We keep getting asked for something between a hand router and a big gantry mill. The customers trim and mill large aluminium castings, composite shells and pattern board, and they want a six-axis robot arm with a milling spindle, run by the machine-tool control they already know. We'd build about 50 a year, each to order for one customer, so tools and tables will differ every time. It needs 60 kg payload and 1,959 mm reach, measured from the base axis to the wrist centre. The spindle should give at least 5 kW and 20,000 rpm and change tools without a hand on it. Count on 250 N of cutting force from any side, and I'd like the cutter within 0.3 mm of its path.

Work stands on tables all round, so the arm has to face every direction and swing half a turn in under 3 seconds, fully loaded and stretched out. The foot goes on our 800 mm square machine bed, and the whole thing with spindle must stay under 600 kg. The tool end is the ISO 9409-1 flange with the 125 mm circle. Drives sit in the customer's cabinet, 400 V three-phase plus 24 V. There'll be chips and coolant spray, so IP64, and no loose cables along the arm for a workpiece to catch. If the control runs an axis past its end, I want to replace a cheap part, not the arm. A fitter must be able to change any motor on site with the arm standing.

Aim for €70,000 in parts and labour, without the cabinet. We're a small machine builder: two fitters and a hoist, and no money for tooling that needs hundreds of pieces to pay back.

The designer's answer:

**What 60 kg at full stretch asks of each axis**

I start at the shoulder, because it sets the size of everything below it. The spindle's centreline will lie 253 mm beyond the wrist centre: 160 to the flange, 20 of bracket and 73 to the middle of the spindle. With the arm level that puts 60 kg at 1.98 m, or 1,165 Nm. I estimate the upper arm at 129 kg, the elbow with its hoses and valves at 77, the fork at 37 and the wrist with its flange at 18, with centres near 0.44, 1.0, 1.5 and 1.75 m. They add about 2,150 Nm, so the shoulder must hold some 3,300 Nm. A 22 Nm motor through 203:1 at 85 % gives 3,800 Nm, and the reducer's rating caps that at 3,720. At 100°/s this motor turns 3,390 rpm of its 3,500, so a higher ratio would cost speed.

The elbow needs about 1,100 Nm and gets 1,500 from a 12 Nm motor through 156:1. At the wrist, milling is the worse case. The cutter's tip can stand 406 mm from axis 5, so 250 N makes 102 Nm. The spindle and its mount, about 30 kg, add 74, and the wrist itself about 12. That is 188 Nm against 220, on axes 4 and 5 alike. Axis 6 sees 250 N × 0.317 m = 79 Nm against 115. The spindle's hose conduit adds to this, because a spring draws it in, 0.31 m from axis 5 and 0.29 m from axis 6. A spring that reached 171 N at full stroke would bring axes 4 and 5 to 241 Nm and axis 6 to 128, above their ratings. So I chose a long, soft one that pulls with 36 to 68 N. Fully drawn out, it makes 188 + 68 × 0.31 = 209 Nm on axes 4 and 5, and 79 + 68 × 0.29 = 99 on axis 6. Other tools of the full 60 kg, with no conduit, must keep their centre within about 350 mm of the wrist centre and 190 mm of axis 6.

Axis 1 carries no weight. Side force on the cutter asks 590 Nm of it, and inertia asks more, about 670 kg m² when stretched. Its rated 2,550 Nm gives 3.8 rad/s², so half a turn takes about 2.3 s, and a little more with the rotor counted.

**Links: light, and held on both sides**

Iron would be stiffer and cheaper per kilogram. But of 414 kg of mechanics the reducers take 149, and most of the remaining 265 is castings. Iron weighs 2.7 times as much, and even with walls cut from 12 to 8 mm it would pass 600 kg. So base, column, both halves of the upper arm, elbow housing, fork and wrist body are A356, treated to T6. Dies would never pay at 50 a year, and milling such hollow bodies from solid would break the cost aim. Sand casting suits: 1.5° of draft, 3 mm of stock on machined faces, and cores that leave the cable space open.

An upper arm hung on one side of the column would be simpler. All side load would then pass through one reducer about 84 mm long: 250 N at 2.13 m is 530 Nm, or over 6 kN on each bearing. I put a cheek on both sides instead, with the reducer at one and a large ball bearing in the other, about 0.2 m apart. The pair drops to about 2.6 kN, and play tilts the arm less. The arm must then be split, since the reducers and bearing necks reach into both cheeks. Eight M16 screws join a 100 mm deep cheek to the main casting. At 80 kN each, their hardened washers press on the aluminium with 170 MPa; bare heads would give about 380.

Two castings never put both seats exactly in line. So each far bearing slides in a ground steel liner, bonded into the arm with slow epoxy. The epoxy sets after the joint is closed, and its 0.1 mm gap takes up the error.

**Turning all the way round, with cables inside**

The services rise through the middle of axis 1, so motor 1 stands 150 mm to the side and drives a hollow 27:1 reducer through a 20:130 gear pair. The middle of the pinion's teeth lies 82 mm from the motor's flange and the shaft is only 42 mm long, so the pinion gets its own bearing in the motor adapter.

The two gears have 0.16 mm of lash together. At a pitch radius of 130 mm, divided by 27 and carried out to 2.2 m, that moves the cutter 0.1 mm, a third of what I am allowed. Axes 1 to 3 therefore have a second encoder on the output side.

In the base, 1.5 m of cable lies in a coil that winds and unwinds. From there the cables go through the shoulder, inside the upper arm and through the hollow axis 4. Water hoses have no joint inside the robot. Spindle supplies come out at a plate on the elbow and run through a retractor with 400 mm of stroke, so the conduit stays drawn in. Retractor and valves ride on rails outside the upper arm's cheeks, which lets the elbow swing 221°.

A fixed end stop on axis 1 would not do. Two 65 mm crush sleeves at 229 mm radius take 33°, and dog and lug another 14°, which leaves 313°. So the dog pushes a slider along a slot until a sleeve meets the slot's end, and the full 360° stays free. The sleeves are turned from 6063. The long one folds at 36 kN, above the 28 kN of the drive's peak torque, and takes 1,260 J over 35 mm; I estimate 1,150 J at full speed. Shorter ones guard axis 2, with 60 mm, and axis 3, with 42, and polyurethane buffers axis 5.

**A wrist narrow enough to work with**

Motor 5 lies in the fork, 290 mm behind the wrist, and drives by a toothed belt. On the wrist axis it would widen the 280 mm fork. Motor 6 sits inside the wrist body's drum. Axes 5 and 6 share one reducer type, axes 1 and 2 one motor, and axes 4 and 5 another, which keeps the buying list short. The spindle is a bought 6 kW, 24,000 rpm unit with pneumatic tool release.

**Making and building fifty**

Covers are 4 mm aluminium, laser cut, on rubber gaskets. Pinions and centre gears are 42CrMo4, hobbed and induction hardened with unground flanks; the output encoder makes that acceptable on axes 1 to 3, and on axis 4 the lash moves the cutter only 0.03 mm. Adapters, the spindle's bracket and the tool flange are turned or milled. The pod cap and the cable coil's saddle are printed in PA12, so neither needs a mould.

The fitters build reducer 1 and the column on the base ring at the bench and lower them onto the base in one lift. The elbow is built on the bench too. Cheek and elbow then hang on a few slack screws while the main casting slides over both far bearings; the reducers' screws are tightened last. An adjustable trestle carries both until the epoxy has set, as the hoist holds the casting. The fitters weld it from box section, with one screw jack under the cheek and one under the elbow, for 250 kg; the whole upper arm and the elbow weigh about 206. The cable set goes in through the base's panel opening while the covers are off.

**Check against the brief**

- Payload: met by estimate on rated torque, with 3,300 of 3,720 Nm at the shoulder, if its centre keeps to the limits above. With the centre right at 350 mm the shoulder needs about 3,370, but axes 4 and 5 need about 218 of 220 Nm, too close to call until the wrist is weighed. If it proves heavier, that limit must come down.
- Cutting force: not yet shown with this spindle. It asks about 3,300 of 3,720 Nm at the shoulder and, when the conduit is fully drawn out, 209 of 220 Nm on axes 4 and 5. That is close to 220 on guessed weights, so spindle and wrist must be weighed, and the spring tried to see that it still draws the conduit in. Above 220, axes 4 and 5 need a larger motor. Missed with a 60 kg tool of the same shape, which needs 3,850 Nm at the shoulder at full stretch and about 260 on axes 4 and 5. There the drives run above their rating, though below their peak. A 60 kg cutting tool would need larger drives on axes 2, 4 and 5; may tools that cut be held to this spindle's 30 kg?
- Reach: met, 235 + 880 + √(840² + 80²) = 1,959 mm.
- Spindle: met, 6 kW and 24,000 rpm. Air releases the tool without a hand, but the rack to change from isn't in the model yet and must be drawn for each customer's table.
- Path within 0.3 mm: to be tested. The output encoders don't see the castings bend, and axes 4 to 6 have none. How far castings and reducers give under 250 N must be worked out first, and whatever gives too much stiffened.
- All directions: met, ±180°. Half a turn: about 2.3 s by estimate, to be timed.
- Bed: met. The foot is 680 mm across and the sockets end 350 mm from the axis; plugs may overhang the edge.
- Mass: met by estimate. I allow 514 kg, and the links with all that they carry add up to about 534; to be weighed.
- Flange and supply: met, but the spindle also needs compressed air and cooling water.
- Familiar control: not shown. It must be able to steer a six-axis arm, and its drives to run these motors and read the second encoders; to be settled for each customer.
- IP64: to be tested.
- No loose cables: met as far as the elbow, missed from there on. Short leads and hoses loop in the open on the elbow, the conduit to the spindle hangs free, and with the spindle upright the control must keep it and its holder off the fork. Sheet covers must close over the leads on the elbow, and their clearance to the upper arm must be checked with the elbow swung right back. Only a new, hollow wrist could take the conduit inside; may it stay outside?
- Overrun: to be tested on axes 1, 2, 3 and 5. On axis 1 the sleeve has under a tenth to spare, and a drive still pushing at rated torque would add 390 J. It must be made longer, unless the weighed arm and a proven cut-out of the drive show that it is enough. The energy that axis 5's buffers must take has still to be worked out. Axis 2 is the hardest case running backward, where I estimate 1,190 J. A 42 mm sleeve would take just that over the 24 mm that it could fold before the arm met the column. So axis 2 has 60 mm sleeves and gives up 3° of travel for them: 50 kN over 34 mm takes 1,700 J. A drive still pushing at rated torque would add about 670 J, too much here as well, so its cut-out must be proven or this sleeve made longer too. A thicker wall alone would fold harder, and 50 kN, 17 mm off the root of a dog 28 mm thick and 31 high, would already make 210 MPa, about where the casting yields. The dog is therefore 44 mm thick, which leaves 85 MPa. Missed on axes 4 and 6, which have only the control's limits. Each needs a stop with a part that crushes, at the cost of some travel; where it fits round the fork's neck and the tool flange, and how much travel it leaves, has to be worked out.
- Motor change: met, but motor 6 comes out only after spindle, tool flange and reducer 6. Each brake goes with its motor, so the arm must be slung before motor 2 or 3 is removed, and the wrist held before motor 4, 5 or 6.
- €70,000: not costed; parts and labour must be priced before release.

One more weak spot is the coil in the base. Near the ends of travel I estimate its tightest bend at 51 mm, where five times the thickest cable would be 64. The coil's length and clamps must be laid out anew to reach that, or a thinner cable found, and cable life there then needs a test.

I haven't yet put the covers on the elbow and the stops of axes 4 and 6 into the model below. Both must be done, the coil put right, the trestle built and the two questions above answered, before its release.

design.py (build123d, millimetres) builds the pieces and their assembly, and ends with product, the parts list, where each made piece names the folder of its shop programs. Part 1 of 7:

FILE: design.py
"""Six-axis CNC machining robot, 60 kg payload, 1959 mm reach, with motor spindle and dress pack."""

import math
from collections import Counter, namedtuple
from functools import cache, wraps

from build123d import *


def facing(way, x=0, y=0, z=0):
    """A frame at a point whose z axis looks the given way."""
    normal = [int(way[0] + "1") * (way[1] == axis) for axis in "XYZ"]
    return Plane((x, y, z), (0, 1, 0) if way[1] == "X" else (1, 0, 0), normal).location


def polar(radius, angle):
    return radius * math.cos(math.radians(angle)), radius * math.sin(math.radians(angle))


def circle_of(count, d, start=0):
    return [polar(d / 2, start + 360 * k / count) for k in range(count)]


def grid(xs, ys):
    return [(x, y) for x in xs for y in ys]


def both(v):
    return -v, v


HERE, OVER = Location(), Rot(180, 0, 0)
# A set of screws: its seat lies on the tapped face and looks at the heads, which bear one grip above it.
# Class 12.9 (stainless: A2-70), with a coat on the thread that locks and seals it (DIN 267-27). A washer is part of the grip.
Screws = namedtuple("Screws", "name size length grip points seat kind finish washer", defaults=(HERE, "ISO4762", "blackened steel", None))
Washer = namedtuple("Washer", "inside outside thickness")
Motor = namedtuple("Motor", "name grams side length flange spigot circle screw shaft shaft_length key socket socket_d socket_way")
Reducer = namedtuple("Reducer", "name grams flange_d flange body_d back front carrier_d carrier_back face bore")
Bearing = namedtuple("Bearing", "name grams bore outside width")
Gear = namedtuple("Gear", "module teeth")
Stop = namedtuple("Stop", "angle spread hub buttress sleeve")
Sleeve = namedtuple("Sleeve", "d wall length")
Sector = namedtuple("Sector", "radius width degrees height")

# ---------------------------------------------------------------- axes
SHOULDER_OUT, SHOULDER_HEIGHT, UPPER_ARM, ELBOW_OFFSET, FOREARM, FLANGE_OUT = 235, 685, 880, 80, 840, 160
POSE = {"A1": 9, "A2": 0.5, "A3": -24.5, "A4": -21, "A5": 25, "A6": 19}
# The controller's limits; axes 1, 2, 3 and 5 meet their end stops OVERRUN beyond them.
# The controller also watches the tool's outline: with the spindle upright, it stops A5 before hose holder and conduit meet the fork.
RANGE = {"A1": (-180, 180), "A2": (-120, 30), "A3": (-56, 165), "A4": (-180, 180), "A5": (-120, 120), "A6": (-180, 180)}
OVERRUN = {"A1": 1, "A2": 1, "A3": 1, "A5": 2}
STOPS = {name: (RANGE[name][0] - over, RANGE[name][1] + over) for name, over in OVERRUN.items()}
COLUMN = Rot(0, 0, POSE["A1"])
ARM = COLUMN * Pos(-SHOULDER_OUT, 0, SHOULDER_HEIGHT) * Rot(0, POSE["A2"], 0)
ELBOW = ARM * Pos(0, 0, UPPER_ARM) * Rot(0, POSE["A3"], 0)
FORK = ELBOW * Pos(-FOREARM, 0, ELBOW_OFFSET) * Rot(POSE["A4"], 0, 0)
WRIST = FORK * Rot(0, POSE["A5"], 0)
FLANGE = WRIST * Rot(POSE["A6"], 0, 0)

# ---------------------------------------------------------------- shop sizes
# The castings go out to be solution treated and aged to T6 before they are machined.
WALL, STOCK, DRAFT = 12, 3, 1.5
FIT, MILLED_FIT, TIGHT, LEAD, PLAY = 0.04, 0.12, 0.02, 0.5, 0.1  # off a turned and a milled pilot; interference of a bearing ring; lead-in chamfer; inside a bought unit
FLOAT, PLUG_RIB = 1, 0.3  # room behind a support bearing; how far a soft plug's rib is pressed in
SLIP, GROUND_FIT = 0.02, 0.05  # round an outer ring that slides; off a ground pilot
COVER, GASKET, SQUEEZED, LEDGE, SEAM = 4, 1, 0.8, 14, 0.7
PITCH = {3: 0.5, 4: 0.7, 5: 0.8, 6: 1, 8: 1.25, 10: 1.5, 12: 1.75, 16: 2}
CLEARANCE = {3: 3.4, 4: 4.5, 5: 5.5, 6: 6.6, 8: 9, 10: 11, 12: 13.5, 16: 17.5}
HEAD = {3: 5.5, 4: 7, 5: 8.5, 6: 10, 8: 13, 10: 16, 12: 18, 16: 24}
COUNTERBORE = {3: 6.5, 4: 8, 5: 10, 6: 11, 8: 14, 10: 18, 12: 20, 16: 26}
HEX_KEY = {3: 2.5, 4: 3, 5: 4, 6: 5, 8: 6, 10: 8, 12: 10, 16: 14}
DRILL_POINT, JIG_POINT, FINE, RELIEF, SET_SCREW = 140, 118, 1.5, 3, (5, 6)
LIGHT, BLACK = "#d5d6dc paint", "#1e1d22 paint"

# ---------------------------------------------------------------- bought drive units
LARGE_MOTOR = Motor("AC servo motor 155 mm, 400 V 4.6 kW 22 Nm, to 3500 rpm, with 24 V brake of 32 Nm and absolute encoder", 17000, 155, 225, 12, 130, 165, 10, 28, 42, (8, 3), (96, 0, 198), 26, "-Z")
MEDIUM_MOTOR = Motor("AC servo motor 126 mm, 400 V 2.8 kW 12 Nm, to 4000 rpm, with 24 V brake of 15 Nm and absolute encoder", 12000, 126, 250, 12, 110, 130, 8, 24, 36, (8, 3), (81, 0, 223), 26, "-Z")
SMALL_MOTOR = Motor("AC servo motor 80 mm, 400 V 0.75 kW 2.4 Nm, to 6000 rpm, with 24 V brake of 3.2 Nm and absolute encoder", 3700, 80, 152, 8, 70, 90, 6, 19, 40, (6, 2.5), (52, 0, 90), 20, "+Z")
FLANGE_MOTOR = Motor("AC servo motor 60 mm, 400 V 0.4 kW 1.27 Nm, to 6000 rpm, with 24 V brake of 1.3 Nm, absolute encoder and flying leads", 1700, 60, 126, 7, 50, 70, 5, 14, 30, (5, 2), (36, 13, 96), 10, "+Y")
MOTOR_SPIGOT, BRAKE_FROM, ENCODER_FROM = 3, 0.55, 0.86
# z = 0 is the flange's seat; the carrier's face is the output. Those of axes 4 to 6 are greased for life. Sizes of the class, not of one catalogue
REDUCER_1 = Reducer("hollow cycloidal reducer size 260C, 27:1, 2550 Nm, with main bearings", 60000, 412, 17, 366, -40, 68, 330, -46, 76, 90)
REDUCER_2 = Reducer("two-stage cycloidal reducer size 380N, 52 pins, 3720 Nm, with main bearings", 44000, 336, 22, 290, -25, 59, 256, -29, 75, 50)
REDUCER_3 = Reducer("two-stage cycloidal reducer size 160N, 40 pins, 1600 Nm, with main bearings", 23000, 280, 32, 224, -20, 48, 196, -28, 58, 50)
REDUCER_4 = Reducer("hollow cycloidal reducer size 45C, 54:1, 440 Nm, with main bearings for a tilting moment of 1600 Nm, 3200 Nm at peak", 12500, 212, 20, 186, -29, 36, 150, -22, 44, 40)
WRIST_REDUCER = Reducer("cycloidal reducer size 140, 115:1, 268 Nm, with crossed roller bearing", 4800, 142, 20, 116, -20, 30, 96, -14, 36, 26)
RACE, O_RING, GROOVE_WIDTH, GROOVE = 5, 2, 2.6, 1.6
GROUND_PILOTS = (REDUCER_2.body_d, REDUCER_3.carrier_d)  # they hold the reducers in line with the necks of the far bearings
CARRIER_1_RING, CARRIER_2_RING, CARRIER_3_RING = 274, 210, 182
PINION_1, CENTRE_GEAR_1, SUN, CRANK_GEAR, PINION_4, CENTRE_GEAR_4 = Gear(2, 20), Gear(2, 130), Gear(1.25, 18), Gear(1.25, 70), Gear(1.5, 26), Gear(1.5, 56)
CYCLOID = {"A1": 27, "A2": 52, "A3": 40, "A4": 54, "A5": 115, "A6": 115}
BACKLASH, CRANK_WIDTH = 0.08, 14  # the made gears run as hobbed and induction hardened, with unground flanks
CRANKS = circle_of(3, SUN.module * (SUN.teeth + CRANK_GEAR.teeth))
PINION_BEARING = Bearing("sealed ball bearing 61910 C3, 50 x 72 x 12", 140, 50, 72, 12)
SHOULDER_BEARING = Bearing("sealed ball bearing 61852 C3, 260 x 320 x 28", 4800, 260, 320, 28)
ELBOW_BEARING = Bearing("sealed ball bearing 61844 C3, 220 x 270 x 24", 3000, 220, 270, 24)
WRIST_BEARING = Bearing("sealed ball bearing 61913 C3, 65 x 90 x 13", 220, 65, 90, 13)
BELT_BEARING = Bearing("sealed ball bearing 61804 C3, 20 x 32 x 7", 18, 20, 32, 7)
SEAL_LAND, SEAL_D, SEAL_WIDTH = 48, 62, 8

# ---------------------------------------------------------------- motor adapters and pinions of axes 1 to 3
ADAPTER, ADAPTER_BOSS_D, ADAPTER_BOSS, BEARING_FLOOR = 16, 80, 21, -10
PINION_COLLAR_D, PINION_WELL_D, PINION_TOP, PINION_SHOULDER, SET_SCREW_AT = 55, 54, 12, -38, 7
SEAL_BACK, PINION_HUB_D, SEAL_RAMP, KEYWAY_RELIEF, WEEP = BEARING_FLOOR - FLOAT, 44, 6, 4, (8, 4.5)
PINION_1_TEETH, PINION_2_TEETH, PINION_3_TEETH = (-78, -54), (-145, -128), (-127, -110)
LARGE_ADAPTER_SCREWS = Screws("Large adapter screw", 6, 16, 6, circle_of(8, 108, 22.5))
MEDIUM_ADAPTER_SCREWS = Screws("Medium adapter screw", 6, 16, 6, circle_of(6, 95))
LARGE_MOTOR_SCREWS = Screws("Large motor screw", 10, 25, LARGE_MOTOR.flange, circle_of(4, LARGE_MOTOR.circle, 45), Pos(0, 0, ADAPTER))
MEDIUM_MOTOR_SCREWS = Screws("Medium motor screw", 8, 25, MEDIUM_MOTOR.flange, circle_of(4, MEDIUM_MOTOR.circle, 45), Pos(0, 0, ADAPTER))
SMALL_MOTOR_SCREWS = Screws("Small motor screw", 6, 18, SMALL_MOTOR.flange, circle_of(4, SMALL_MOTOR.circle, 45))
FLANGE_MOTOR_SCREWS = Screws("Flange motor screw", 5, 16, FLANGE_MOTOR.flange, circle_of(4, FLANGE_MOTOR.circle, 45))

# ---------------------------------------------------------------- base
FOOT_D, FOOT, BASE_TOP, BAND_TOP = 680, 21, 296, 116
BASE_PROFILE = [(0, -STOCK), (FOOT_D, -STOCK), (FOOT_D - 2, FOOT + 2, 3), (558, FOOT + 2, 6), (553, 99, 3), (528, BAND_TOP, 3), (516, BASE_TOP + STOCK), (0, BASE_TOP + STOCK)]
BASE_ROOM = [(0, -STOCK), (460, -STOCK), (460, 22), (526, 22, 8), (524, 92, 8), (500, 108, 8), (490, 268, 10), (412, 274), (412, BASE_TOP + STOCK), (0, BASE_TOP + STOCK)]
RIB_ANGLES, RIB_ROOT = (60, 120, 180, 240, 300), 235
RIB_ROWS = [(15, 339, 72, 38), (293, 258, 55, 49)]  # height, radius, width at root and crest
RIB_SHOULDER_ROWS = [(15, 335, 112, 86), (BAND_TOP - 2, 262, 98, 92)]
RIB_ROOM_ROWS = [(23, 312, 80, 64), (90, 264, 72, 62)]
BOX_FACE, BOX_WIDTH, BOX_TOP = 327, 336, 183
ANCHOR_CIRCLE = 628
ANCHORS = [polar(ANCHOR_CIRCLE / 2, side * angle) for side in (1, -1) for angle in (42.5, 77.5, 102.5, 137.5, 162.5)]
ANCHOR, ANCHOR_WASHER = 16, (17, 30, 3)
FOOT_DOWELS, ANCHOR_PAD, ANCHOR_PAD_AT = grid([0], both(308)), (176, 60), 320
BASE_RING_D, BASE_RING, BASE_PILOT_D, BASE_PILOT = 500, 25, 420, 4
BASE_RING_SCREWS = Screws("Base ring screw", 10, 35, 14, circle_of(18, 466, 8), Pos(0, 0, BASE_TOP))
ZERO_PIN = Screws("Zero pin", 6, 10, 0, [(0, 0)], Rot(0, 0, -80) * facing("+X", BASE_RING_D / 2 - 0.5, 0, BASE_TOP + 11), "ISO7380", "stainless steel")
# The end stops of axes 1 to 3 are aluminium sleeves. They bear a drive's peak torque unharmed, fold in an overrun at speed, and are then renewed.
# The long one takes 36 kN over 35 mm (1260 J), the medium one 50 kN over 34 mm (1700 J), the short one 50 kN over 24 mm (1190 J).
LONG_SLEEVE, MEDIUM_SLEEVE, SHORT_SLEEVE, SLEEVE_FLOOR = Sleeve(25, 2.5, 65), Sleeve(28, 3, 60), Sleeve(28, 3, 42), 3
SLEEVE_SCREW = Screws("Crush sleeve screw", 6, 12, SLEEVE_FLOOR, [(0, 0)], kind="ISO7380")
# Trailing stop of axis 1: the dog in the notched ring pushes the slider round until one of its sleeves meets the slot's end, so that a whole turn stays free.
STOP_RADIUS, STOP_ANGLE, STOP_PLAY, STOP_CORNER, DOG_HALF_ANGLE = 229, 38, 0.2, 3.2, 4
STOP_AT, STOP_BLOCK = Rot(0, 0, STOP_ANGLE) * Pos(0, 0, BASE_TOP + BASE_RING), Sector(STOP_RADIUS, 42, 83, 30)
STOP_FOOT, STOP_FINGER = Sector(STOP_RADIUS, 32, 14, 25), Sector(STOP_RADIUS, 25, 6, 44)
STOP_TRAVEL, STOP_LEAN = STOP_FINGER.degrees / 2 + DOG_HALF_ANGLE + OVERRUN["A1"], math.degrees(math.asin(LONG_SLEEVE.length / 2 / STOP_RADIUS))
STOP_SLEEVES = [Rot(0, 0, side * STOP_FOOT.degrees / 2) * Pos(STOP_RADIUS, 0, STOP_FOOT.width / 2) * Rot(0, 0, side * STOP_LEAN) * facing(way) for side, way in ((-1, "-Y"), (1, "+Y"))]
STOP_SCREWS = Screws("Stop screw", 10, 35, 20, [polar(STOP_RADIUS - 5, angle) for angle in both(35.5)])
STOP_DOWELS, STOP_DOWEL, STOP_DOWEL_DEPTH = [polar(STOP_RADIUS + 10, angle) for angle in both(38.5)], (10, 40), 16
DRAIN_1, DRAIN_PIPE_D, DRAIN_PIPE = Rot(0, 0, 98) * facing("+X", REDUCER_1.body_d / 2, 0, -BASE_RING / 2), 13, 80  # at the bottom of reducer 1
FOOT_DRAINS = [Rot(0, 0, angle) * facing("+X", FOOT_D / 2, 0, 12) for angle in RIB_ANGLES[:2]]
FLOOR_PLATE_D, FLOOR_PLATE, FLOOR_RECESS = 496, 5, 7
FLOOR_SCREWS = Screws("Floor plate screw", 5, 12, FLOOR_PLATE + SQUEEZED, circle_of(12, 479, 15), facing("-Z", z=FLOOR_RECESS), "ISO10642")
PANEL_SIZE, PANEL_OPENING, PANEL = (322, 166), (286, 130), facing("+X", BOX_FACE, 0, 92)
PANEL_SCREWS = Screws("Panel screw", 5, 16, COVER + SQUEEZED, grid((-150, -50, 50, 150), both(74)), kind="ISO10642", finish="stainless steel")
POWER_SOCKETS = {"motor 1": (-66, 42), "motor 2": (-22, 42), "motor 3": (22, 42), "spindle": (66, 42)}  # M23
WRIST_SOCKETS = {"motor 4": (-40, 2), "motor 5": (0, 2), "motor 6": (40, 2)}  # M17
ENCODER_SOCKETS = {"encoder 1": (-112, 42), "encoder 2": (-112, 2), "encoder 3": (-76, 2)}  # M12
PANEL_PORTS = {"bus": (76, 2), "supply": (112, 42), "air": (-88, -44), "water in": (88, -44), "water out": (118, -44)}
WATER = ("water in", "water out")
SOCKET_THREAD, SOCKET_TAIL, SOCKET_MOUTH = {"M23": 25, "M17": 20, "encoder": 16, "bus": 16, "supply": 16, "air": 14, "gland": 12, "drain": 12}, 20, 18
TRUNK_BRACKET, TRUNK_BRACKET_WIDTH, TRUNK_BRACKET_TOP, TRUNK_DECK = 5, 80, 74, 39
TRUNK_BRACKET_END = [(150, -TRUNK_BRACKET_WIDTH / 2), (36, 76, 5), (72, 138, 5), (215, TRUNK_BRACKET_WIDTH / 2)]
# Between a clamp on that bracket and one that turns with the column, the trunk lies in a coil that winds and unwinds like a clock spring.
BASE_CLAMP, COIL_RADIUS, COIL_LENGTH = Pos(70, 100, TRUNK_DECK) * Rot(0, 0, -30), 130, 1500
HANGER_WIDTH, HANGER_RADII, HANGER_DROP = 44, (63, 93, 190), 80  # inner end, web and outer end
HANGER_AT = Rot(0, 0, -35) * facing("-Z", z=REDUCER_1.carrier_back)
HANGER_SCREWS, HANGER_CLAMP = Screws("Trunk hanger screw", 6, 16, TRUNK_BRACKET, grid([72], both(12))), Pos(155, 0, HANGER_DROP) * Rot(0, 0, 80)
M6_WASHER = Washer(6.4, 12, 1.6)  # ISO 7089
SADDLE, SADDLE_AT, SADDLE_LEG_D = Sector(150, 140, 60, 8), Rot(0, 0, 12) * Pos(0, 0, 102), 22
SADDLE_SCREWS = Screws("Coil saddle screw", 6, 16, 9, [(108, 24), (134, -2)], Pos(0, 0, TRUNK_DECK), washer=M6_WASHER)  # tightened to 1.5 Nm: 16 MPa on the plastic

# ---------------------------------------------------------------- axis 1 and column
DRIVE_1 = Pos(0, 0, BASE_TOP + BASE_RING)
COLUMN_SEAT = BASE_TOP + BASE_RING + REDUCER_1.face
CASE_1_SCREWS = Screws("Case 1 screw", 10, 35, REDUCER_1.flange, circle_of(18, 390, 7))
CARRIER_1_SCREWS = Screws("Carrier 1 screw", 12, 130, 108, circle_of(12, 296, 15), facing("-Z", z=REDUCER_1.face))
SLEEVE_1_D, SLEEVE_1_PILOT, GEAR_1_AT, GEAR_1_WIDTH, GEAR_ROOM_D, GEAR_ROOM_TOP = 140, 104, 84, 20, 272, 430
GEAR_1_SCREWS = Screws("Gear 1 screw", 6, 25, 13, circle_of(6, 123), Pos(0, 0, GEAR_1_AT))
TUBE_1_BORE, TUBE_1_LENGTH, TUBE_1_FLANGE_D, TUBE_FLANGE, GROMMET = 80, 174, 122, 4, 20
TUBE_1_SCREWS = Screws("Tube 1 screw", 5, 12, TUBE_FLANGE, circle_of(6, 107), facing("-Z", z=REDUCER_1.carrier_back))
SKIRT_D, SKIRT_BORE, SKIRT, SKIRT_TOP = 424, 384, 66, 419
NOTCHES, NOTCH_WIDTH, NOTCH_DEPTH, FIRST_NOTCH = 18, 32, 35, STOP_ANGLE
SKIRT_DOWELS, SKIRT_DOWEL = [polar((SKIRT_D + SKIRT_BORE) / 4, angle) for angle in (*both(30), *both(150))], (10, 30)
DOG_AT, DOG_REACH, DOG_NOSE = Rot(0, 0, STOP_ANGLE + 180) * facing("-Z", (SKIRT_D + SKIRT_BORE) / 4, 0, SKIRT_TOP - SKIRT + NOTCH_DEPTH), 26, 14
DOG_SCREW = Screws("Stop dog screw", 8, 45, 26, [(0, 0)])
SKIRT_SCREWS = Screws("Notched ring screw", 8, 45, SKIRT - NOTCH_DEPTH, circle_of(6, (SKIRT_D + SKIRT_BORE) / 2, FIRST_NOTCH - 360 / NOTCHES), Pos(0, 0, SKIRT_TOP) * Rot(0, 0, 2 * FIRST_NOTCH) * OVER)  # in the notches that miss the accessory threads
TRUNK_ROWS = [(416, 212, 212), (445, 234, 210), (500, 292, 205), (560, 332, 200), (650, 348, 195), (772, 338, 190)]  # height, front, radius behind
COLUMN_FLOOR, COLUMN_TOP, HUB_FAR = 445, 757, 95
POD_AT, POD_D, POD_LEAN, POD_CHIN, POD_CHIN_SLOPE = 150, 282, 1.3, 502, 52
NECK_LEAN, POD_BLEND, RIM_BLEND = 12, 30, 6  # the near wall runs in from the pod toward the hub
DISH_TOP, DISH_RIM, DISH_OUT, DISH_RISE, DISH_WIDTH = 634, 512, 88, 30, 100  # it flares out to its rim, which rises toward the hub
POD_INSIDE = [(0, 440), (104, 440), (244, 496), (268, 528), (257, 772), (0, 772)]
DISH_INSIDE = (548, 127, 30)  # height of its corner, radius and slope
FAIRING = 0.3  # the skin is faired through its sections within this
FAR_SCOOP = (474, 25)  # floor and radius
HUB_D, HUB_NEAR, HUB_RELIEF_D, HUB_FLOOR, NECK_2_BORE = 342, -75, 352, -42, 236
PAD_FACE, PAD_AT, PAD_HEIGHT, PAD_SIZE, PAD_PITCH = 215, 87, 434, (118, 26), 44
ZERO_PLATE, ZERO_PLATE_AT = (34, 80), facing("-Y", 0, -PAD_FACE, 462)
LID_FRONT, INSPECTION_D, INSPECTION_AT = 80, 26, Pos(0, -151, 543) * Rot(0, 0, -NECK_LEAN) * Rot(40, 0, 0)
CAP_SIDE, CAP_FLANGE, CAP_DOME_D, CAP_HEIGHT, CAP_HOLE_D = 146, 12, 116, 22, 100
CAP_SCREWS = Screws("Pod cap screw", 4, 20, CAP_FLANGE + SQUEEZED, grid(both(56), both(56)), Pos(0, 0, COVER))
GREASE_PORTS_1 = grid([30], (-70, 60))  # fill and vent, under the pod lid
LID = Pos(POD_AT, 0, COLUMN_TOP)
MOTOR_1 = Pos(POD_AT, 0, 481)
SHOULDER_AXIS = facing("+Y", -SHOULDER_OUT, 0, SHOULDER_HEIGHT)
MOTOR_2_SEAT, MOTOR_2_TURN = -22, -125
MOTOR_2 = SHOULDER_AXIS * Pos(0, 0, MOTOR_2_SEAT) * Rot(0, 0, MOTOR_2_TURN)
DRIVE_2 = SHOULDER_AXIS * Pos(0, 0, HUB_NEAR) * OVER
CASE_2_SCREWS = Screws("Case 2 screw", 10, 40, REDUCER_2.flange, circle_of(24, 314))
PRESSURE_RING_D, PRESSURE_RING_BORE, PRESSURE_RING, CHEEK_WEB = 250, 206, 5, 32
CARRIER_2_SCREWS = Screws("Carrier 2 screw", 12, 55, CHEEK_WEB + PRESSURE_RING, circle_of(18, 230), Pos(0, 0, REDUCER_2.face))

# ---------------------------------------------------------------- upper arm
ARM_NEAR, ARM_SPLIT, ARM_INNER, ARM_PARTING, ARM_FAR, SKIN = -240, -140, 100, 190, 284, 15
# y, radius at the shoulder, radius at the elbow, front and back of the waist
CHEEK_ROWS = [(ARM_SPLIT + STOCK, 156, 137, 86, 213), (-208, 153, 135, 83, 210), (ARM_NEAR, 146, 130, 33, 181)]
ARM_ROWS = [(ARM_SPLIT - STOCK, 156, 137, 86, 213), (ARM_PARTING, 198, 160, 119, 226), (215, 196, 158, 117, 224), (ARM_FAR, 156, 129, 56, 190)]
BACK_STRIP = ((194, 200), (217, 430), (200, 650))  # an arc on the cheek's back, beside the bolts
FRONT_THREAD = facing("-X", -129, 140, 320)
LOWER_CROTCH = [(-300, 206), (167, 251), (199, 279), (255, 355)]  # its rear corner lies behind the cheek
UPPER_CROTCH, CROTCH_RADIUS = 608, 24
CROTCH_SCOOP_SIZE, CROTCH_SCOOP_RADIUS, CROTCH_SCOOP = (250, 190), 85, Pos(-206, 0, 587) * Rot(0, 37, 0)
# While the sleeve of axis 2's back stop folds, the arm swings on by FOLD_2 degrees, and the pod's lid and cap enter a scoop in its crotch.
FOLD_2, POD_SCOOP_NEAR, POD_SCOOP_TOP = 10.5, -80, 30  # its near side, and its height over the lid's seat
POD_SCOOP = Rot(0, -STOPS["A2"][1] - FOLD_2, 0) * Pos(SHOULDER_OUT, 0, -SHOULDER_HEIGHT) * LID * facing("+X")
ARM_BOLTS = grid((-49, 178), (279, 384, 474, 579))
ARM_SCREWS = Screws("Arm screw", 16, 90, 58, ARM_BOLTS, facing("-Y", y=ARM_SPLIT), washer=Washer(17, 30, 3))  # tightened to 200 Nm: 80 kN, 170 MPa on the casting
ARM_DOWELS, ARM_DOWEL, ARM_DOWEL_OUT, ARM_END_WALL = [(-58, 429), (187, 429)], (12, 55), 36, 30  # they lead before the far bearings enter
PASSAGE, PASSAGE_AT, PASSAGE_LEDGE = (130, 230), 410, 8
BOLT_BOSS_D, BOLT_CAP_D, BOLT_CAP, BOLT_CAP_SEAT = 56, 40, 16, -224
SHOULDER_COVER, FAR_SHOULDER_COVER = (140, (33, 100), 76), (140, (45, 122), 88)  # radius, lobe's centre and radius
ELBOW_COVER, COVER_WAIST = (107, (30, -105), 82), 130
MIDDLE_COVER, MIDDLE_AT, MIDDLE_WAIST, MIDDLE_CORNER = (184, 410), (66, 429), 168, 42
BLANKING_SCREWS = Screws("Blanking screw", 10, 12, 0, grid((47, 91), (191, 678)), facing("-Y", y=ARM_NEAR), "ISO7380")
ELBOW_BLANKS = Screws("Elbow blanking screw", 8, 10, 0, [polar(118, 60), polar(118, 120)], facing("-Y", 0, ARM_NEAR, UPPER_ARM), "ISO7380")
OIL_PLUGS_2 = [Rot(0, -angle, 0) * facing("+X", 156, -161) for angle in (170, 250)]
OIL_PLUG, OIL_PITCH, OIL_PLUGS_3 = (10, 8), 1, [facing("+X", 141, -176, UPPER_ARM), facing("+Z", 0, -176, UPPER_ARM + 136)]
ZERO_BLOCK, ZERO_BLOCK_AT = (22, 50, 45), facing("+X", 160, -180, 10)  # it clears the column while the back stop folds
ZERO_PAD_END = ZERO_BLOCK_AT.position.Y - 18
ZERO_BLOCK_SCREWS = Screws("Zero block screw", 5, 40, 30, grid([0], both(15)))
CROSS_BARS, CROSS_BAR_TOP = (340, 520), 222
BEARING_FROM, ENCODER_SEAT, ENCODER_RING_TOP, ENCODER_RING_RIM, RING_PILOT = 102, 140, 152, 20, 3
# A far bearing's inner ring is shrunk on its neck and clamped by the encoder ring. The outer ring slides in a ground steel liner, and a wave spring takes its play out.
NECK_TIGHT, RING_CLAMP, LINER_WALL, LINER_PLAY, LINER_LEAD, GLUE_GAP, WAVE_ROOM, WAVE_STRIP = 0.08, 0.2, 8, 0.04, (0.4, 2), 0.1, 3, (9, 0.8)
HEAD_SIZE, HEAD_GAP, HEAD_PINS, HEAD_PIN = (39, 40, 16), 0.5, grid([34], both(15)), 4  # encoder head
HEAD_SCREWS = Screws("Encoder head screw", 4, 25, HEAD_SIZE[2], grid([34], both(6)))
# Head 1 hangs on a bracket under the base ring. It goes in through the panel's opening once the joint is closed, and is set with a feeler gauge in the bracket's wide holes.
HEAD_BRACKET_AT, HEAD_FOOT, HEAD_ARM, HEAD_SETTING = Rot(0, 0, 7) * facing("-Z", z=BASE_TOP - BASE_PILOT), Sector(195, 18, 26, 30), Sector(164, 80, 26, 10), 1
HEAD_BRACKET_SCREWS = Screws("Head bracket screw", 6, 45, HEAD_FOOT.height + M6_WASHER.thickness, [polar(HEAD_FOOT.radius, angle) for angle in both(10)], washer=M6_WASHER)
HEAD_1 = HEAD_BRACKET_AT * Pos((ELBOW_BEARING.bore + ENCODER_RING_RIM) / 2 + HEAD_GAP, 0, HEAD_FOOT.height)
EARTH_LUG, LOCK_WASHER = 1, (6.4, 11, 0.7)
EARTH_SCREW = Screws("Earth screw", 6, 12, EARTH_LUG + LOCK_WASHER[2], [(0, 0)], finish="zinc steel")  # with a bare thread, over one ring terminal
MAIN_EARTH = Screws("Bonding screw", 6, 16, LOCK_WASHER[2], [polar(ANCHOR_CIRCLE / 2, 84)], Pos(0, 0, FOOT), finish="zinc steel")  # takes the cabinet's earth conductor
PANEL_BOND = MAIN_EARTH._replace(grip=COVER + LOCK_WASHER[2], points=grid(both(24), [-31]), seat=Pos(0, 0, SQUEEZED))
BRACKET_EARTHS = {name: Pos(*p, TRUNK_DECK) for name, p in zip(("base", "column", "arm", "elbow", "fork"), [(275, -26), *grid([235], (-27, -9, 9, 27))])}
COLUMN_EARTH, ELBOW_EARTH = Pos(70, -94, 715), Pos(-132, -43, 140)
FORK_EARTHS, WRIST_EARTH = [facing("-Y", 215, -80, z) for z in (48, -48)], facing("+X", 50, -40)
BASE_EARTH, ARM_EARTH = Rot(0, 0, -48) * Pos(180, 0, 245), facing("+Y", MIDDLE_AT[0] + 48, CROSS_BAR_TOP, CROSS_BARS[1])
HEAD_2 = facing("+Y", y=ENCODER_SEAT) * Rot(0, 0, -70) * Pos((SHOULDER_BEARING.bore + ENCODER_RING_RIM) / 2 + HEAD_GAP, 0, 0)
HEAD_3 = facing("+Y", 0, ENCODER_SEAT, UPPER_ARM) * Rot(0, 0, 74) * Pos((ELBOW_BEARING.bore + ENCODER_RING_RIM) / 2 + HEAD_GAP, 0, 0)
LARGE_RING_SCREWS = Screws("Large encoder ring screw", 4, 25, 14, circle_of(8, 248), Pos(0, 0, RING_PILOT))
SMALL_RING_SCREWS = Screws("Small encoder ring screw", 4, 25, 14, circle_of(8, 209), Pos(0, 0, RING_PILOT))

# ---------------------------------------------------------------- cable supports
POST_D, POST_LENGTHS, POST_THREAD, POSTS = 14, (245, 281), (8, 12), grid([0], both(87))
BRIDGE, POST_FLATS, FLATS_LENGTH = 5, 12, 10
BRIDGE_SCREWS = Screws("Bridge screw", 6, 16, BRIDGE, POSTS)
TRUNK_BUNDLE, ARM_BUNDLE, WRIST_BUNDLE, LEAD_BUNDLE, CLAMP_BAND, CLAMP_WIDTH = 38, 30, 8, 6, 2, 20
TIE_BAR, ELBOW_TIE, FORK_TIES = 10, -120, [(x, -100, 20) for x in (170, 320)]  # cast bars to which the wrist's cores are tied
CLAMP_SCREWS = Screws("Clamp screw", 5, 8, 3, grid([0], both(27)))

# ---------------------------------------------------------------- axes 3 and 4, elbow housing
NOSE, NECK_D, ELBOW_NEAR, ELBOW_HUB_D, NECK_3_BORE = -380, 226, -88, 280, 198
# x, bottom, top, near side, far side, fullness (0.55 is round)
ELBOW_ROWS = [(-392, -32, 193, 113, 113, 0.55), (-343, -55, 193, 114, 110, 0.61), (-294, -81, 190, 114, 103, 0.71), (-245, -96, 184, 111, 97, 0.81), (-196, -106, 177, 104, 94, 0.89),
              (-147, -116, 168, 96, 93, 0.94), (-98, -124, 158, 90, 92, 0.97), (-49, -131, 147, 86, 91, 0.99), (0, -136, 136, 84, 90, 1)]
ELBOW_AXIS = facing("+Y")
DRIVE_3 = ELBOW_AXIS * Pos(0, 0, ARM_SPLIT)
CASE_3_SCREWS = Screws("Case 3 screw", 8, 75, 61.6, [polar(120, 7.5 + 15 * k) for k in (*range(14), *range(17, 21))], OVER, washer=Washer(8.4, 15, 1.6))  # tightened to 32 Nm: 27 kN, 240 MPa on the casting
CARRIER_3_SCREWS = Screws("Carrier 3 screw", 12, 90, 70, [polar(80, a + b) for a in (60, 180, 300) for b in (-16, 0, 16)], facing("-Z", z=REDUCER_3.face))
MOTOR_3_SEAT, MOTOR_3_TURN = -58, 60
MOTOR_3 = ELBOW_AXIS * Pos(0, 0, MOTOR_3_SEAT) * Rot(0, 0, MOTOR_3_TURN)
FOREARM_AXIS = facing("-X", z=ELBOW_OFFSET)
CASE_4_SEAT, NOSE_BACK, GEAR_CASE_SEAT = -352, -330, -280
DRIVE_4 = FOREARM_AXIS * Pos(0, 0, -CASE_4_SEAT)
CASE_4_SCREWS = Screws("Case 4 screw", 6, 35, REDUCER_4.flange, circle_of(16, 199, 11.25))
PRESSURE_PLATE_D, PRESSURE_PLATE_FLATS, PRESSURE_PLATE, FORK_WEB = 127, 118, 5, 17  # its flats pass the fork's window
CARRIER_4_SCREWS = Screws("Carrier 4 screw", 10, 40, FORK_WEB + PRESSURE_PLATE, [polar(55, side * a) for side in (1, -1) for a in (35, 60, 120, 145)], Pos(0, 0, REDUCER_4.face))
SLEEVE_4_D, SLEEVE_4_PILOT, GEAR_4_AT, GEAR_4_WIDTH = 74, 48, -33, 14
GEAR_4_SCREWS = Screws("Gear 4 screw", 4, 16, 9, circle_of(6, 61), facing("-Z", z=GEAR_4_AT))
MOTOR_4_DROP = PINION_4.module * (PINION_4.teeth + CENTRE_GEAR_4.teeth) / 2
GEAR_CASE_AT, GEAR_CASE, GEAR_CASE_FLOOR, GEAR_CASE_D = FOREARM_AXIS * Pos(0, 0, -GEAR_CASE_SEAT), 42.7, 12, 106
GEAR_CASE_PLATE = [(31, -54, 8), (72, -10, 8), (72, 42, 8), (40, 103, 10), (-40, 103, 10), (-72, 42, 8), (-72, -10, 8), (-31, -54, 8)]
MOTOR_4 = Pos(0, MOTOR_4_DROP, 0) * Rot(0, 0, 90) * OVER  # on the gear case
HATCH_AT, HATCH_SIZE, HATCH_NOSE, HATCH_CORNER, HATCH_RECESS = Pos(-183, 0, -92) * Rot(0, 11, 0) * OVER, (230, 116), (37, 76), 22, 30  # motor 4 draws back 42 mm with its pinion and drops out here
NOSE_LUG, NOSE_LUG_AT = (24, 46, 26), (-356, -38)
NOSE_SCREW = Screws("Nose blanking screw", 6, 10, 0, [(0, 38)], Pos(NOSE_LUG_AT[0], 0, NOSE_LUG_AT[1] - NOSE_LUG[2] / 2) * Rot(-DRAFT, 0, 0) * OVER, "ISO7380", "stainless steel")
GEAR_CASE_SCREWS = Screws("Gear case screw", 6, 25, GEAR_CASE_FLOOR, grid(both(63), (0, 32)))
GEAR_CASE_DOWELS, GEAR_CASE_DOWEL = grid(both(63), [16]), (6, 20)
GEAR_CASE_WALL, GEAR_CASE_CORD, GEAR_CASE_GROOVE, TUBE_SEAL_D, TUBE_SEAL, MOTOR_SEAL_D, MOTOR_SEAL = 7, 3, (4, 2), 47, 4, 30, 5
PINION_4_WAY, MOTOR_O_RING = PINION_4.module * (PINION_4.teeth + 2) + 2, 54  # the pinion passes the case's floor, and the motor's spigot closes it on an O-ring
MOTOR_4_PILOT, MOTOR_GROOVE = MOTOR_SPIGOT + 0.5, (GEAR_CASE_GROOVE[0], 1.8)
MOTOR_SEAL_AT = facing("-Z", z=MOTOR_SEAL - MOTOR_SPIGOT)  # in the motor's front shield
GEAR_CUP_END = PINION_4.module * (PINION_4.teeth / 2 + 2) + GEAR_CASE_WALL
GREASE_PORTS_4 = [facing("+Y", 0, MOTOR_4_DROP + GEAR_CUP_END + 2, 18.5), facing("-Z", 30, -16)]  # fill and vent
PINION_4_HUB_D, PINION_4_FROM, PINION_4_TEETH = 34, -13, (-40, -24)
TUBE_4_BORE, TUBE_4_LENGTH, TUBE_4_FLANGE_D, TUBE_4_NOSE = 34, 119, 70, 45
TUBE_4_SCREWS = Screws("Tube 4 screw", 4, 10, TUBE_FLANGE, circle_of(4, 56), Pos(0, 0, REDUCER_4.face), "ISO10642")

# ---------------------------------------------------------------- fork
FORK_HALF, FORK_RADIUS, FORK_BOSS, FORK_BACK, FORK_WALL = 140, 95, 306, 458, 427
NECK_ROWS = [(268, -78, 78, 122, 122, 0.95), (308, -89, 88, 128, 128, 0.92), (348, -99, 97, 126, 126, 0.83), (388, -107, 107, 118, 118, 0.66), (428, -112, 112, 113, 113, 0.56), (468, -113, 113, 113, 113, 0.55)]
GAP_NEAR, GAP_FAR, GAP_END, GAP_RADIUS = -85, 92, 178, 60
OBLONG_COVER, BELT_COVER = (197, 311, 75), (0, 305, 81)  # centres and radius
KIDNEY_RADIUS, KIDNEY_WIDTH, KIDNEY_SPAN, KIDNEY_DEPTH, KIDNEY_PLATE, KIDNEY_ANGLES = 45, 31, 56, 10, 2, (60, 180, 300)
KIDNEY_ROWS = ((52, (-27, -9, 9, 27)), (40, (-18, 0, 18)))  # radius and angles of each row of screws
TRUNNION_SCREWS = Screws("Trunnion screw", 6, 55, 47, [polar(radius, a + b) for a in KIDNEY_ANGLES for radius, row in KIDNEY_ROWS for b in row], facing("-Y", y=GAP_NEAR))
PIVOT_CAP_D, PIVOT_CAP, PIVOT_CAP_HEAD, PIVOT_HOLES = 50, 10, 3, circle_of(6, 166, 30)
PLUG_RECESS, PLUG_RECESS_AT = (32, 76, 2), 89
YELLOW_PLUGS = [facing("-Y", PLUG_RECESS_AT, PLUG_RECESS[2] - FORK_HALF, z) for z in (-20, 0, 20)]
VENT_PLUGS = [facing("-Z", 212, 14, -93), facing("-Z", 369, 14, -100)]
COVER_PLUG_AT = (158, 6)
CHANNEL, CABLE_BORE, BELT_FLOOR, ACCESS_D = (-124, -98), 36, 104, 17
MOTOR_5_AT, MOTOR_5_SEAT, MOTOR_PLATE, MOTOR_PLATE_SIZE, BELT_TAKE_UP = 290, 94, 10, (96, 126), 6
MOTOR_5 = facing("-Y", MOTOR_5_AT, MOTOR_5_SEAT) * Rot(0, 0, 180)
MOTOR_PLATE_SCREWS = Screws("Motor plate screw", 6, 20, MOTOR_PLATE, grid(both(18), both(51)), facing("+Y", MOTOR_5_AT, MOTOR_5_SEAT))
PULLEY_TEETH, PULLEY_D, PULLEY_WIDTH, PULLEY_FROM, BELT_WIDTH, BELT = 32, 49.8, 20, 114, 15, 1.7  # HTD 5M
BELT_SLEEVE_D, BELT_SLEEVE_PILOT, BELT_SHAFT_FROM, BELT_BEARING_FROM, PRESS = 40, 4, 46, 99, 0.05
BELT_FLANGE_D, BELT_FLANGE, CIRCLIP_GROOVE, CIRCLIP = 96, 4, (33.7, 1.3), 1.2  # groove for DIN 472 32 x 1.2
BELT_SHOULDER_D, SPACER = 28, 2  # shoulder and spacer touch the bearing's outer ring only
KEY_LENGTH, BELT_KEYS, MOTOR_KEY = 16, ((FLANGE_MOTOR, 60 - GAP_FAR), (SMALL_MOTOR, 124 - GAP_FAR)), (SMALL_MOTOR, -29)  # DIN 6885

# ---------------------------------------------------------------- wrist and flange
DRUM_D, DRUM_NEAR, DRUM_FAR, WRIST_NOSE, MOTOR_6_ROOM_D = 174, -74, 56, -102, 88
TAIL_AT, TAIL_D, TAIL_RECESS = facing("+X", 72, -25), 76, 16  # a cover sunk into the back of the drum
DRIVE_5, DRIVE_6 = facing("+Y", y=DRUM_FAR), facing("-X", WRIST_NOSE)
WRIST_CASE_SCREWS = Screws("Wrist case screw", 5, 30, WRIST_REDUCER.flange, circle_of(12, 129, 15))
CARRIER_5_SCREWS = Screws("Carrier 5 screw", 6, 30, BELT_FLOOR + BELT_FLANGE - GAP_FAR, circle_of(18, 82, 10), Pos(0, 0, WRIST_REDUCER.face))
CARRIER_6_HOLES, FLANGE_DOWEL = circle_of(12, 62), (6, 16)  # the first hole takes the dowel that clocks the tool flange
CARRIER_6_SCREWS = CARRIER_5_SCREWS._replace(name="Carrier 6 screw", length=20, grip=7, points=CARRIER_6_HOLES[1:])
TRUNNION_D, TRUNNION = 176, 9
MOTOR_6_SEAT, ADAPTER_6, ADAPTER_6_FLAT = -72, 9, 43  # the flat leaves a full wall toward reducer 5's seat
MOTOR_6 = facing("+X", MOTOR_6_SEAT) * Rot(0, 0, 180)
ADAPTER_6_SCREWS = Screws("Adapter 6 screw", 4, 12, 5, [polar(51, a) for a in (70, 110, 250, 290)], OVER)
TAIL_SCREWS = Screws("Tail cover screw", 4, 12, COVER + SQUEEZED, circle_of(4, TAIL_D - LEDGE, 45), kind="ISO10642")
TOOL_FLANGE_D, TOOL_RECESS_D, TOOL_RECESS, TOOL_CIRCLE, TOOL_SKIRT = 160, 80, 8, 125, 14  # ISO 9409-1-125-6-M10
TOOL_FACE, TOOL_DOWEL_AT, TOOL_DOWEL = facing("-X", -FLANGE_OUT), [(0, -TOOL_CIRCLE / 2)], (10, 20)

# ---------------------------------------------------------------- end stops and gauge holes
# Axes 2 and 3: a dog on the far cheek carries two crush sleeves, which meet buttressed lugs on column and elbow housing. Axis 5: the tool flange meets a buffer in the fork.
BUFFER_D, BUFFER, BUFFER_STUD = 25, 15, (8, 12)
LUG_LENGTH, SLEEVE_ROW, DOG_HEIGHT, LUG_HEIGHT, DOG_RISE, SLEEVE_RISE = 97, 83, 31, 34, 4, 18  # the last three are heights over the stop's hub
STOP_2, STOP_3 = Stop(134, 25, HUB_D / 2, 58, MEDIUM_SLEEVE), Stop(155, 24, 182, 58, SHORT_SLEEVE)
DOG_WAY, DOG_WAY_FLOOR = (HUB_D - 12, 432), 63  # the groove in the column's far side, in which the dog of axis 2 runs
WRIST_BUFFERS = [Rot(0, angle, 0) * facing(way, -137, 0, z) for angle, way, z in zip(STOPS["A5"], ("+Z", "-Z"), both(TOOL_FLANGE_D / 2 + BUFFER))]
# At an axis's zero, a 6 mm gauge pin passes through one link into the other; on axis 6, a two-pin gauge bridges a hole in each.
GAUGE, GAUGE_DEPTH, GAUGE_HEIGHT, GAUGE_EAR = 6, 7, 39, 18
ZERO_1 = Rot(0, 0, 108) * Pos(241, 0, BASE_TOP + BASE_RING)
ZERO_3 = Rot(0, -15, 0) * facing("-X", -160, 112)  # from axis 3
ZERO_2, ZERO_4, ZERO_5, ZERO_6 = -104, 117, -78, (-90, -143)  # place along axis 2; radii on axes 4 and 5; places along axis 6

# ---------------------------------------------------------------- spindle and hose stay
BRACKET, BRACKET_D, BRACKET_WIDTH, BRACKET_DOWN = 20, 174, 130, 138
BRACKET_SCREWS = Screws("Bracket screw", 10, 25, 9, circle_of(6, TOOL_CIRCLE))
SPINDLE_HALF, SPINDLE_BODY, SPINDLE_TOP, SPINDLE_NOSE, HOLDER_FACE, COLLET_FACE, TOOL_TIP = 73, (-140, 66), 232, -159, -213, -284, -317
SPINDLE_AT = Pos(-FLANGE_OUT - BRACKET - SPINDLE_HALF, 0, 0)
SPINDLE_SCREWS = Screws("Spindle screw", 8, 25, 8, grid(both(66), both(36)), Pos(0, 0, BRACKET), finish="stainless steel")
SPINDLE_RECESS, SPINDLE_SCALLOP = (24, 104, 15), (21, 36)  # over each foot; how far each screw's scallop runs straight, and to its tip
SPINDLE_DOWELS = grid([0], (-30, 120))  # the spindle hangs on them, by a hole and a slot, while its screws are started
SPINDLE_POWER, SPINDLE_PLUG, SPINDLE_SIGNAL = (-108, 0, 190), 76, (-52, -62, 234)
SPINDLE_HOSES = {"release": (-28, -40), "sealing": (16, -46), "water in": (-28, 40), "water out": (16, 46)}
CUTTER_D, TAPER_D = 8, 38  # HSK-E50
# The stay's foot is a saddle on the tool flange. Its screws pull on the ears of a band, which lies round the flange behind its rim.
BAND, BAND_WIDTH, BAND_OPEN, BAND_FLAT, BAND_GAP, EAR_TIP, BAND_AT = 3, 28, 50, 4, 1, 104, facing("+X", ZERO_6[1])
BAND_ENDS = [Rot(0, flip, 0) * Rot(0, 0, 90 - BAND_OPEN) for flip in (0, 180)]
EAR_FACE = BAND_FLAT + 2 * BAND
STAY_SCREWS = Screws("Stay foot screw", 5, 16, BAND + BAND_GAP, grid([93], both(7)), facing("-Y", y=EAR_FACE + BAND_GAP), finish="stainless steel")
STAY_FOOT, STAY_SOCKET = (-BAND_WIDTH / 2, 19), (28, 20)  # along the flange; diameter and length
STAY_SHOULDER, STAY_FOOT_TOP = (50, 87), (36, 132)  # width and height of its post, at the root and at the top
STAY_D, STAY_LENGTH, STAY_THREAD, STAY_FLATS = 22, 148, (12, 18), 19
STAY_AT = Pos(-135, 0, 121) * Rot(0, 32, 0)
HOSE_MOUTH, HOSE_HEIGHT, HOSE_BORE, HOSE_D = 50, 288, 48, 64
HOSE_BALL = Pos(-112, 0, HOSE_HEIGHT) * Rot(0, 8, 12) * facing("+X")  # as the conduit swivels it in the holder

# ---------------------------------------------------------------- dress pack on the elbow housing
# A carrier lies across the housing and holds a rail on each side. Valves and retractor ride on the rails, and pass outside the upper arm's cheeks.
PLATE_AT, PLATE = 172, 8
DECK = PLATE_AT + PLATE
BULKHEAD_AT, BULKHEAD_SIZE, BULKHEAD_OPENING, BULKHEAD_LEDGE, BULKHEAD_GASKET, BULKHEAD_BOSS = -132, (100, 124), (58, 104), 6, 2, 24
BULKHEAD = dict(zip(("spindle", "air", "bus", "water in", "water out", "supply"), grid((BULKHEAD_AT - 14, BULKHEAD_AT + 14), (36, 8, -26))))
BULKHEAD_SCREWS = Screws("Bulkhead screw", 6, 20, PLATE, grid(both(42), both(48)), Pos(BULKHEAD_AT, 0, PLATE_AT))
BULKHEAD_BOND = MAIN_EARTH._replace(grip=PLATE + LOCK_WASHER[2], points=[(-42, 0)], seat=BULKHEAD_SCREWS.seat)

RAIL, RAIL_SLOT, RAIL_LIP, RAIL_CORE, RAIL_BORE, RAIL_CAP, SLOT_NUT = 30, 8, 2, 12, 6.8, 3, 16
STAND, STAND_AT, STAND_ROOT = (40, 16), -341, -61
RAIL_ROW, RAIL_ENDS, RAIL_BOTTOM = -285, (-448, 182), DECK + STAND[1]
FAR_RAIL_ROW, FAR_RAIL_ENDS = 443, (-387, 243)
RAIL_AXIS, FAR_RAIL_AXIS = facing("+X", 0, RAIL_ROW, RAIL_BOTTOM + RAIL / 2), facing("+X", 0, FAR_RAIL_ROW, DECK + RAIL / 2)
RAIL_FACE, RAIL_BACK, RAIL_TOP = RAIL_ROW - RAIL / 2, RAIL_ROW + RAIL / 2, RAIL_BOTTOM + RAIL
CARRIER_AT, CARRIER_WIDTH, CARRIER_FOOT, CARRIER_BOSS = -230, 60, (160, 26), 20
CARRIER_TIES, TIE_SLOT = (-180, 220), (12, 20)  # slots behind its edge, for cable ties
CARRIER_FRONT, CARRIER_BACK = CARRIER_AT - CARRIER_WIDTH / 2, CARRIER_AT + CARRIER_WIDTH / 2
CARRIER_SCREWS = Screws("Dress carrier screw", 10, 35, 19, grid(both(17), both(48)), Pos(CARRIER_AT, 0, DECK))
RAIL_SCREWS = Screws("Rail screw", 6, 35, (RAIL + RAIL_CORE) / 2, grid((STAND_AT, CARRIER_AT - 18, CARRIER_AT + 18), [RAIL_ROW]), Pos(0, 0, RAIL_BOTTOM))
FAR_RAIL_SCREWS = Screws("Far rail screw", 8, 75, (3 * RAIL + RAIL_CORE) / 2, grid((15, 95, 145), [0]), facing("+Y", CARRIER_FRONT, FAR_RAIL_ROW - RAIL, DECK + RAIL / 2))
STAND_FOOT_SCREW = Screws("Stand foot screw", 6, 18, 9, [(STAND_AT, STAND_ROOT)], Pos(0, 0, DECK))
STAND_SCREWS = Screws("Stand screw", 6, 10, 0, grid(both(12), [0]), facing("-Y", STAND_AT, RAIL_FACE, DECK + STAND[1] / 2))
RETRACTOR_MOUTH, RETRACTOR_CORNER, RETRACTOR_STEP, RETRACTOR_BACK, RETRACTOR_OUTLET = -112, -70, 555, 684, -172
RETRACTOR_SEAM, RETRACTOR_SECTION, RETRACTOR_HEAD, RETRACTOR_WALL = 318, (276, 122), (292, 156), 4
RETRACTOR_STRAPS, RETRACTOR_RIBS, RETRACTOR_STUDS = (-22, 228), 98, (340, 29)
# The cables roll in a U of 98 mm radius between the two lanes. The spring pulls the conduit in with 36 N at rest and 68 N at full stroke.
CABLE_LANE, HOSE_LANE, SLIDER_AT, SLIDER, SLIDER_SIDE, STROKE, SLIDER_STOP = FAR_RAIL_ROW + 116, FAR_RAIL_ROW - 80, 440, 40, 107, 400, 6
SPRING_D, SPRING_WIRE, SPRING_TURNS, SPRING_FREE = 92, 3.5, 27, 1000
RETRACTOR_SCREWS = Screws("Retractor screw", 6, 16, 8, grid(RETRACTOR_STRAPS, both(RAIL / 2)), Pos(0, FAR_RAIL_ROW, DECK + RAIL))
DRESS_BUNDLE, RETRACTOR_INLET = 22, (266, CABLE_LANE - 12)
STRAIN_RELIEF = facing("+X", 345, CABLE_LANE, RETRACTOR_SEAM - 19)
# Along the near rail: end plate, bus node, module slices, valves, regulator, the valves' plug hood and the pressure switch.
DEVICE_FRONT, DEVICE_BOTTOM, DEVICE_TOP, DEVICE_BEVEL, BACK_PLATE = -356, 175, 246, (22, 26), 5
END_PLATE = [(-174, 246, 6), (-155, 244, 6), (-146, 214), (-146, DEVICE_BOTTOM, 2), (-172, DEVICE_BOTTOM, 6), (-177, 213, 30)]
NODE, SLICES, MANIFOLD, VALVE_BANK, HOOD, SWITCH = (-146, -112), (-112, 8), (-22, 18), (10, 58), (108, 132), (132, 154)  # from and to
MODULE_BASE, MODULE_PORTS, SENSOR_PORT, PORT, REGULATOR, FITTING, THROTTLE = 201, (-105, -78, -54, -30, -6, 16), 48, 9, 44, 14, 46
PORT_SEATS = [Pos(x, RAIL_ROW, DEVICE_TOP + PORT) for x in (*MODULE_PORTS, SENSOR_PORT)]
BUS_PORT, OUTPUT_PORT = Pos(-131, -322, DEVICE_TOP), facing("-Y", -128, DEVICE_FRONT - 4, 189)
VALVE_PORTS = [facing("+X", MANIFOLD[1], y, z) for y, z in ((-332, 186), (-313, 186), (-348, 182))]
REGULATOR_AT, STEM = facing("+X", VALVE_BANK[1], -333, 212), [(0, -6), (7, -6), (7, 0)]
HOOD_PORT, SWITCH_LEAD = facing("-Z", sum(HOOD) / 2, -342, 180), Pos(sum(SWITCH) / 2, -318, 234)
DEVICE_SCREWS = Screws("Device screw", 6, 16, 8, grid((-130, -40, -2, sum(HOOD) / 2), [0]), facing("-Z", 0, RAIL_ROW, RAIL_BOTTOM))


# ================================================================ modelling helpers
PIECES, MACHINED, features = {}, {}, []
Drilled = namedtuple("Drilled", "note at points d depth kind size thread", defaults=("drill", 0, 0))
Round = namedtuple("Round", "note at outer inner height wall lead")
Pocket = namedtuple("Pocket", "note at sketch height opening")
Turned = namedtuple("Turned", "profile threads")


def listed(**entry):
    """Enters a piece in the parts list, builds it once, and keeps the table of its machined features."""
    def decorate(build):
        folder = build.__name__.removeprefix("make_")
        name = folder.replace("_", " ").capitalize()

        @cache
        @wraps(build)
        def make():
            features.clear()
            shape = build()
            shape.label, MACHINED[folder] = name, list(features)
            PIECES[name] = {**({} if "bought" in entry else {"folder": folder}), **entry}
            if thread_table(features):
                PIECES[name]["threads"] = thread_table(features)
            return shape
        return make
    return decorate


def made(material, finish):
    return listed(material=material, finish=finish)


def bought(name, grams, finish, material="steel C45", **more):
    return listed(bought=name, grams=round(grams, 1), finish=finish, material=material, **more)


def point(at, x=0, y=0, z=0):
    return [round(v, 3) + 0 for v in (at * Pos(x, y, z)).position]


def direction(at, x=0, y=0, z=0):
    return [round(v, 6) for v in (at * Pos(x, y, z)).position - at.position]


def thread_table(table):
    tapped = [(False, f.size, round(f.size - f.d, 2), point(f.at, x, y), point(f.at, x, y, -f.thread)) for f in table if isinstance(f, Drilled) and f.kind == "tap" for x, y in f.points]
    cut = [(True, d, pitch, [0, 0, a], [0, 0, b]) for f in table if isinstance(f, Turned) for d, a, b, pitch in f.threads]
    return [{"male": male, "d": d, "pitch": pitch, "from": a, "to": b} for male, d, pitch, a, b in tapped + cut]


def outline(corners):
    """A polygon; a third number rounds that corner."""
    with BuildSketch() as sketch:
        with BuildLine():
            Polyline([c[:2] for c in corners], close=True)
        make_face()
        for corner in corners:
            if len(corner) > 2:
                fillet(sketch.vertices().sort_by_distance((*corner[:2], 0))[0], corner[2])
    return sketch.sketch


def rounded(width, height, radius, x=0, y=0):
    with BuildSketch() as sketch, Locations((x, y)):
        RectangleRounded(width, height, radius)
    return sketch.sketch


def discs(d, points=((0, 0),)):
    with BuildSketch() as sketch, Locations(*points):
        Circle(d / 2)
    return sketch.sketch


def oblong(x0, x1, radius, inset=0):
    with BuildSketch() as sketch, Locations(((x0 + x1) / 2, 0)):
        SlotCenterToCenter(x1 - x0, 2 * (radius - inset))
    return sketch.sketch


def sector(size, corner, lean=0, grow=0):
    """A piece of a ring, about +x; its ends lean from the radial by an angle."""
    end, along = Vector(polar(size.radius, size.degrees / 2)), Vector(polar(size.width, size.degrees / 2 + lean))
    half = [(p.X, p.Y) for p in (end - along, end + along, end + along + Vector(size.radius, 0))]
    with BuildSketch() as sketch:
        Circle(size.radius + size.width / 2 + grow)
        Circle(size.radius - size.width / 2 - grow, mode=Mode.SUBTRACT)
        add(outline([(x, side * y) for side in (-1, 1) for x, y in half[::-side]]), mode=Mode.INTERSECT)
        fillet([v for v in sketch.vertices() if abs(v.Y) > corner], corner)
    return sketch.sketch


def flatted(d, flat, corner=0):
    """A disc with a flat on -x."""
    with BuildSketch() as sketch:
        Circle(d / 2)
        with Locations((d - flat, 0)):
            Rectangle(2 * d, 2 * d, mode=Mode.INTERSECT)
        if corner:
            fillet(sketch.vertices().group_by(Axis.X)[0], corner)
    return sketch.sketch


def pilot(d):
    """The size of a spigot that slides into a bore."""
    return d - (GROUND_FIT if d in GROUND_PILOTS else FIT if d < 100 else MILLED_FIT if d < 200 else 0.15 if d < 300 else 0.2 if d < 400 else 0.3)


def taper(length):
    return abs(length) * math.tan(math.radians(DRAFT))


def slab(sketch, z0, z1, at=HERE, mode=Mode.ADD):
    extrude(at * Pos(0, 0, z0) * sketch, z1 - z0, dir=Plane(at).z_dir, mode=mode)


def blend(levels, at=HERE, ruled=True, mode=Mode.ADD):
    add(Solid.make_loft([(at * Pos(0, 0, z) * sketch).face().outer_wire() for z, sketch in levels], ruled), mode=mode)


def spin(profile, at=HERE, mode=Mode.ADD):
    """Revolves (diameter, z) corners about the frame's z axis."""
    section = at * Rot(90, 0, 0) * outline([(d / 2, *rest) for d, *rest in profile])
    revolve(section, Axis(at.position, Plane(at).z_dir), mode=mode)


def tube(outside, bore, z0, z1, at=HERE, mode=Mode.ADD):
    spin([(bore, z0), (outside, z0), (outside, z1), (bore, z1)], at, mode)


def turn(profile, threads=()):
    """A turned body; a third number chamfers that corner. threads: (size, from, to, pitch)."""
    corners = []
    for before, corner, after in zip(profile[-1:] + profile, profile, profile[1:] + profile[:1]):
        for other in (before, after) if len(corner) > 2 else ():
            share = corner[2] / math.hypot((other[0] - corner[0]) / 2, other[1] - corner[1])
            corners.append(tuple(a + share * (b - a) for a, b in zip(corner[:2], other)))
        corners += [corner] * (len(corner) == 2)
    spin(corners)
    features.append(Turned(corners, threads))


def roof(at, half):
    """Ends a casting above a face that is machined, with stock and with draft to both sides of the parting (local x = 0)."""
    ridge = STOCK + taper(half)
    slab(outline([(0, ridge), (400, ridge - taper(400)), (400, 60), (-400, 60), (-400, ridge - taper(400))]), -600, 600, at * Rot(90, 0, 0), Mode.SUBTRACT)
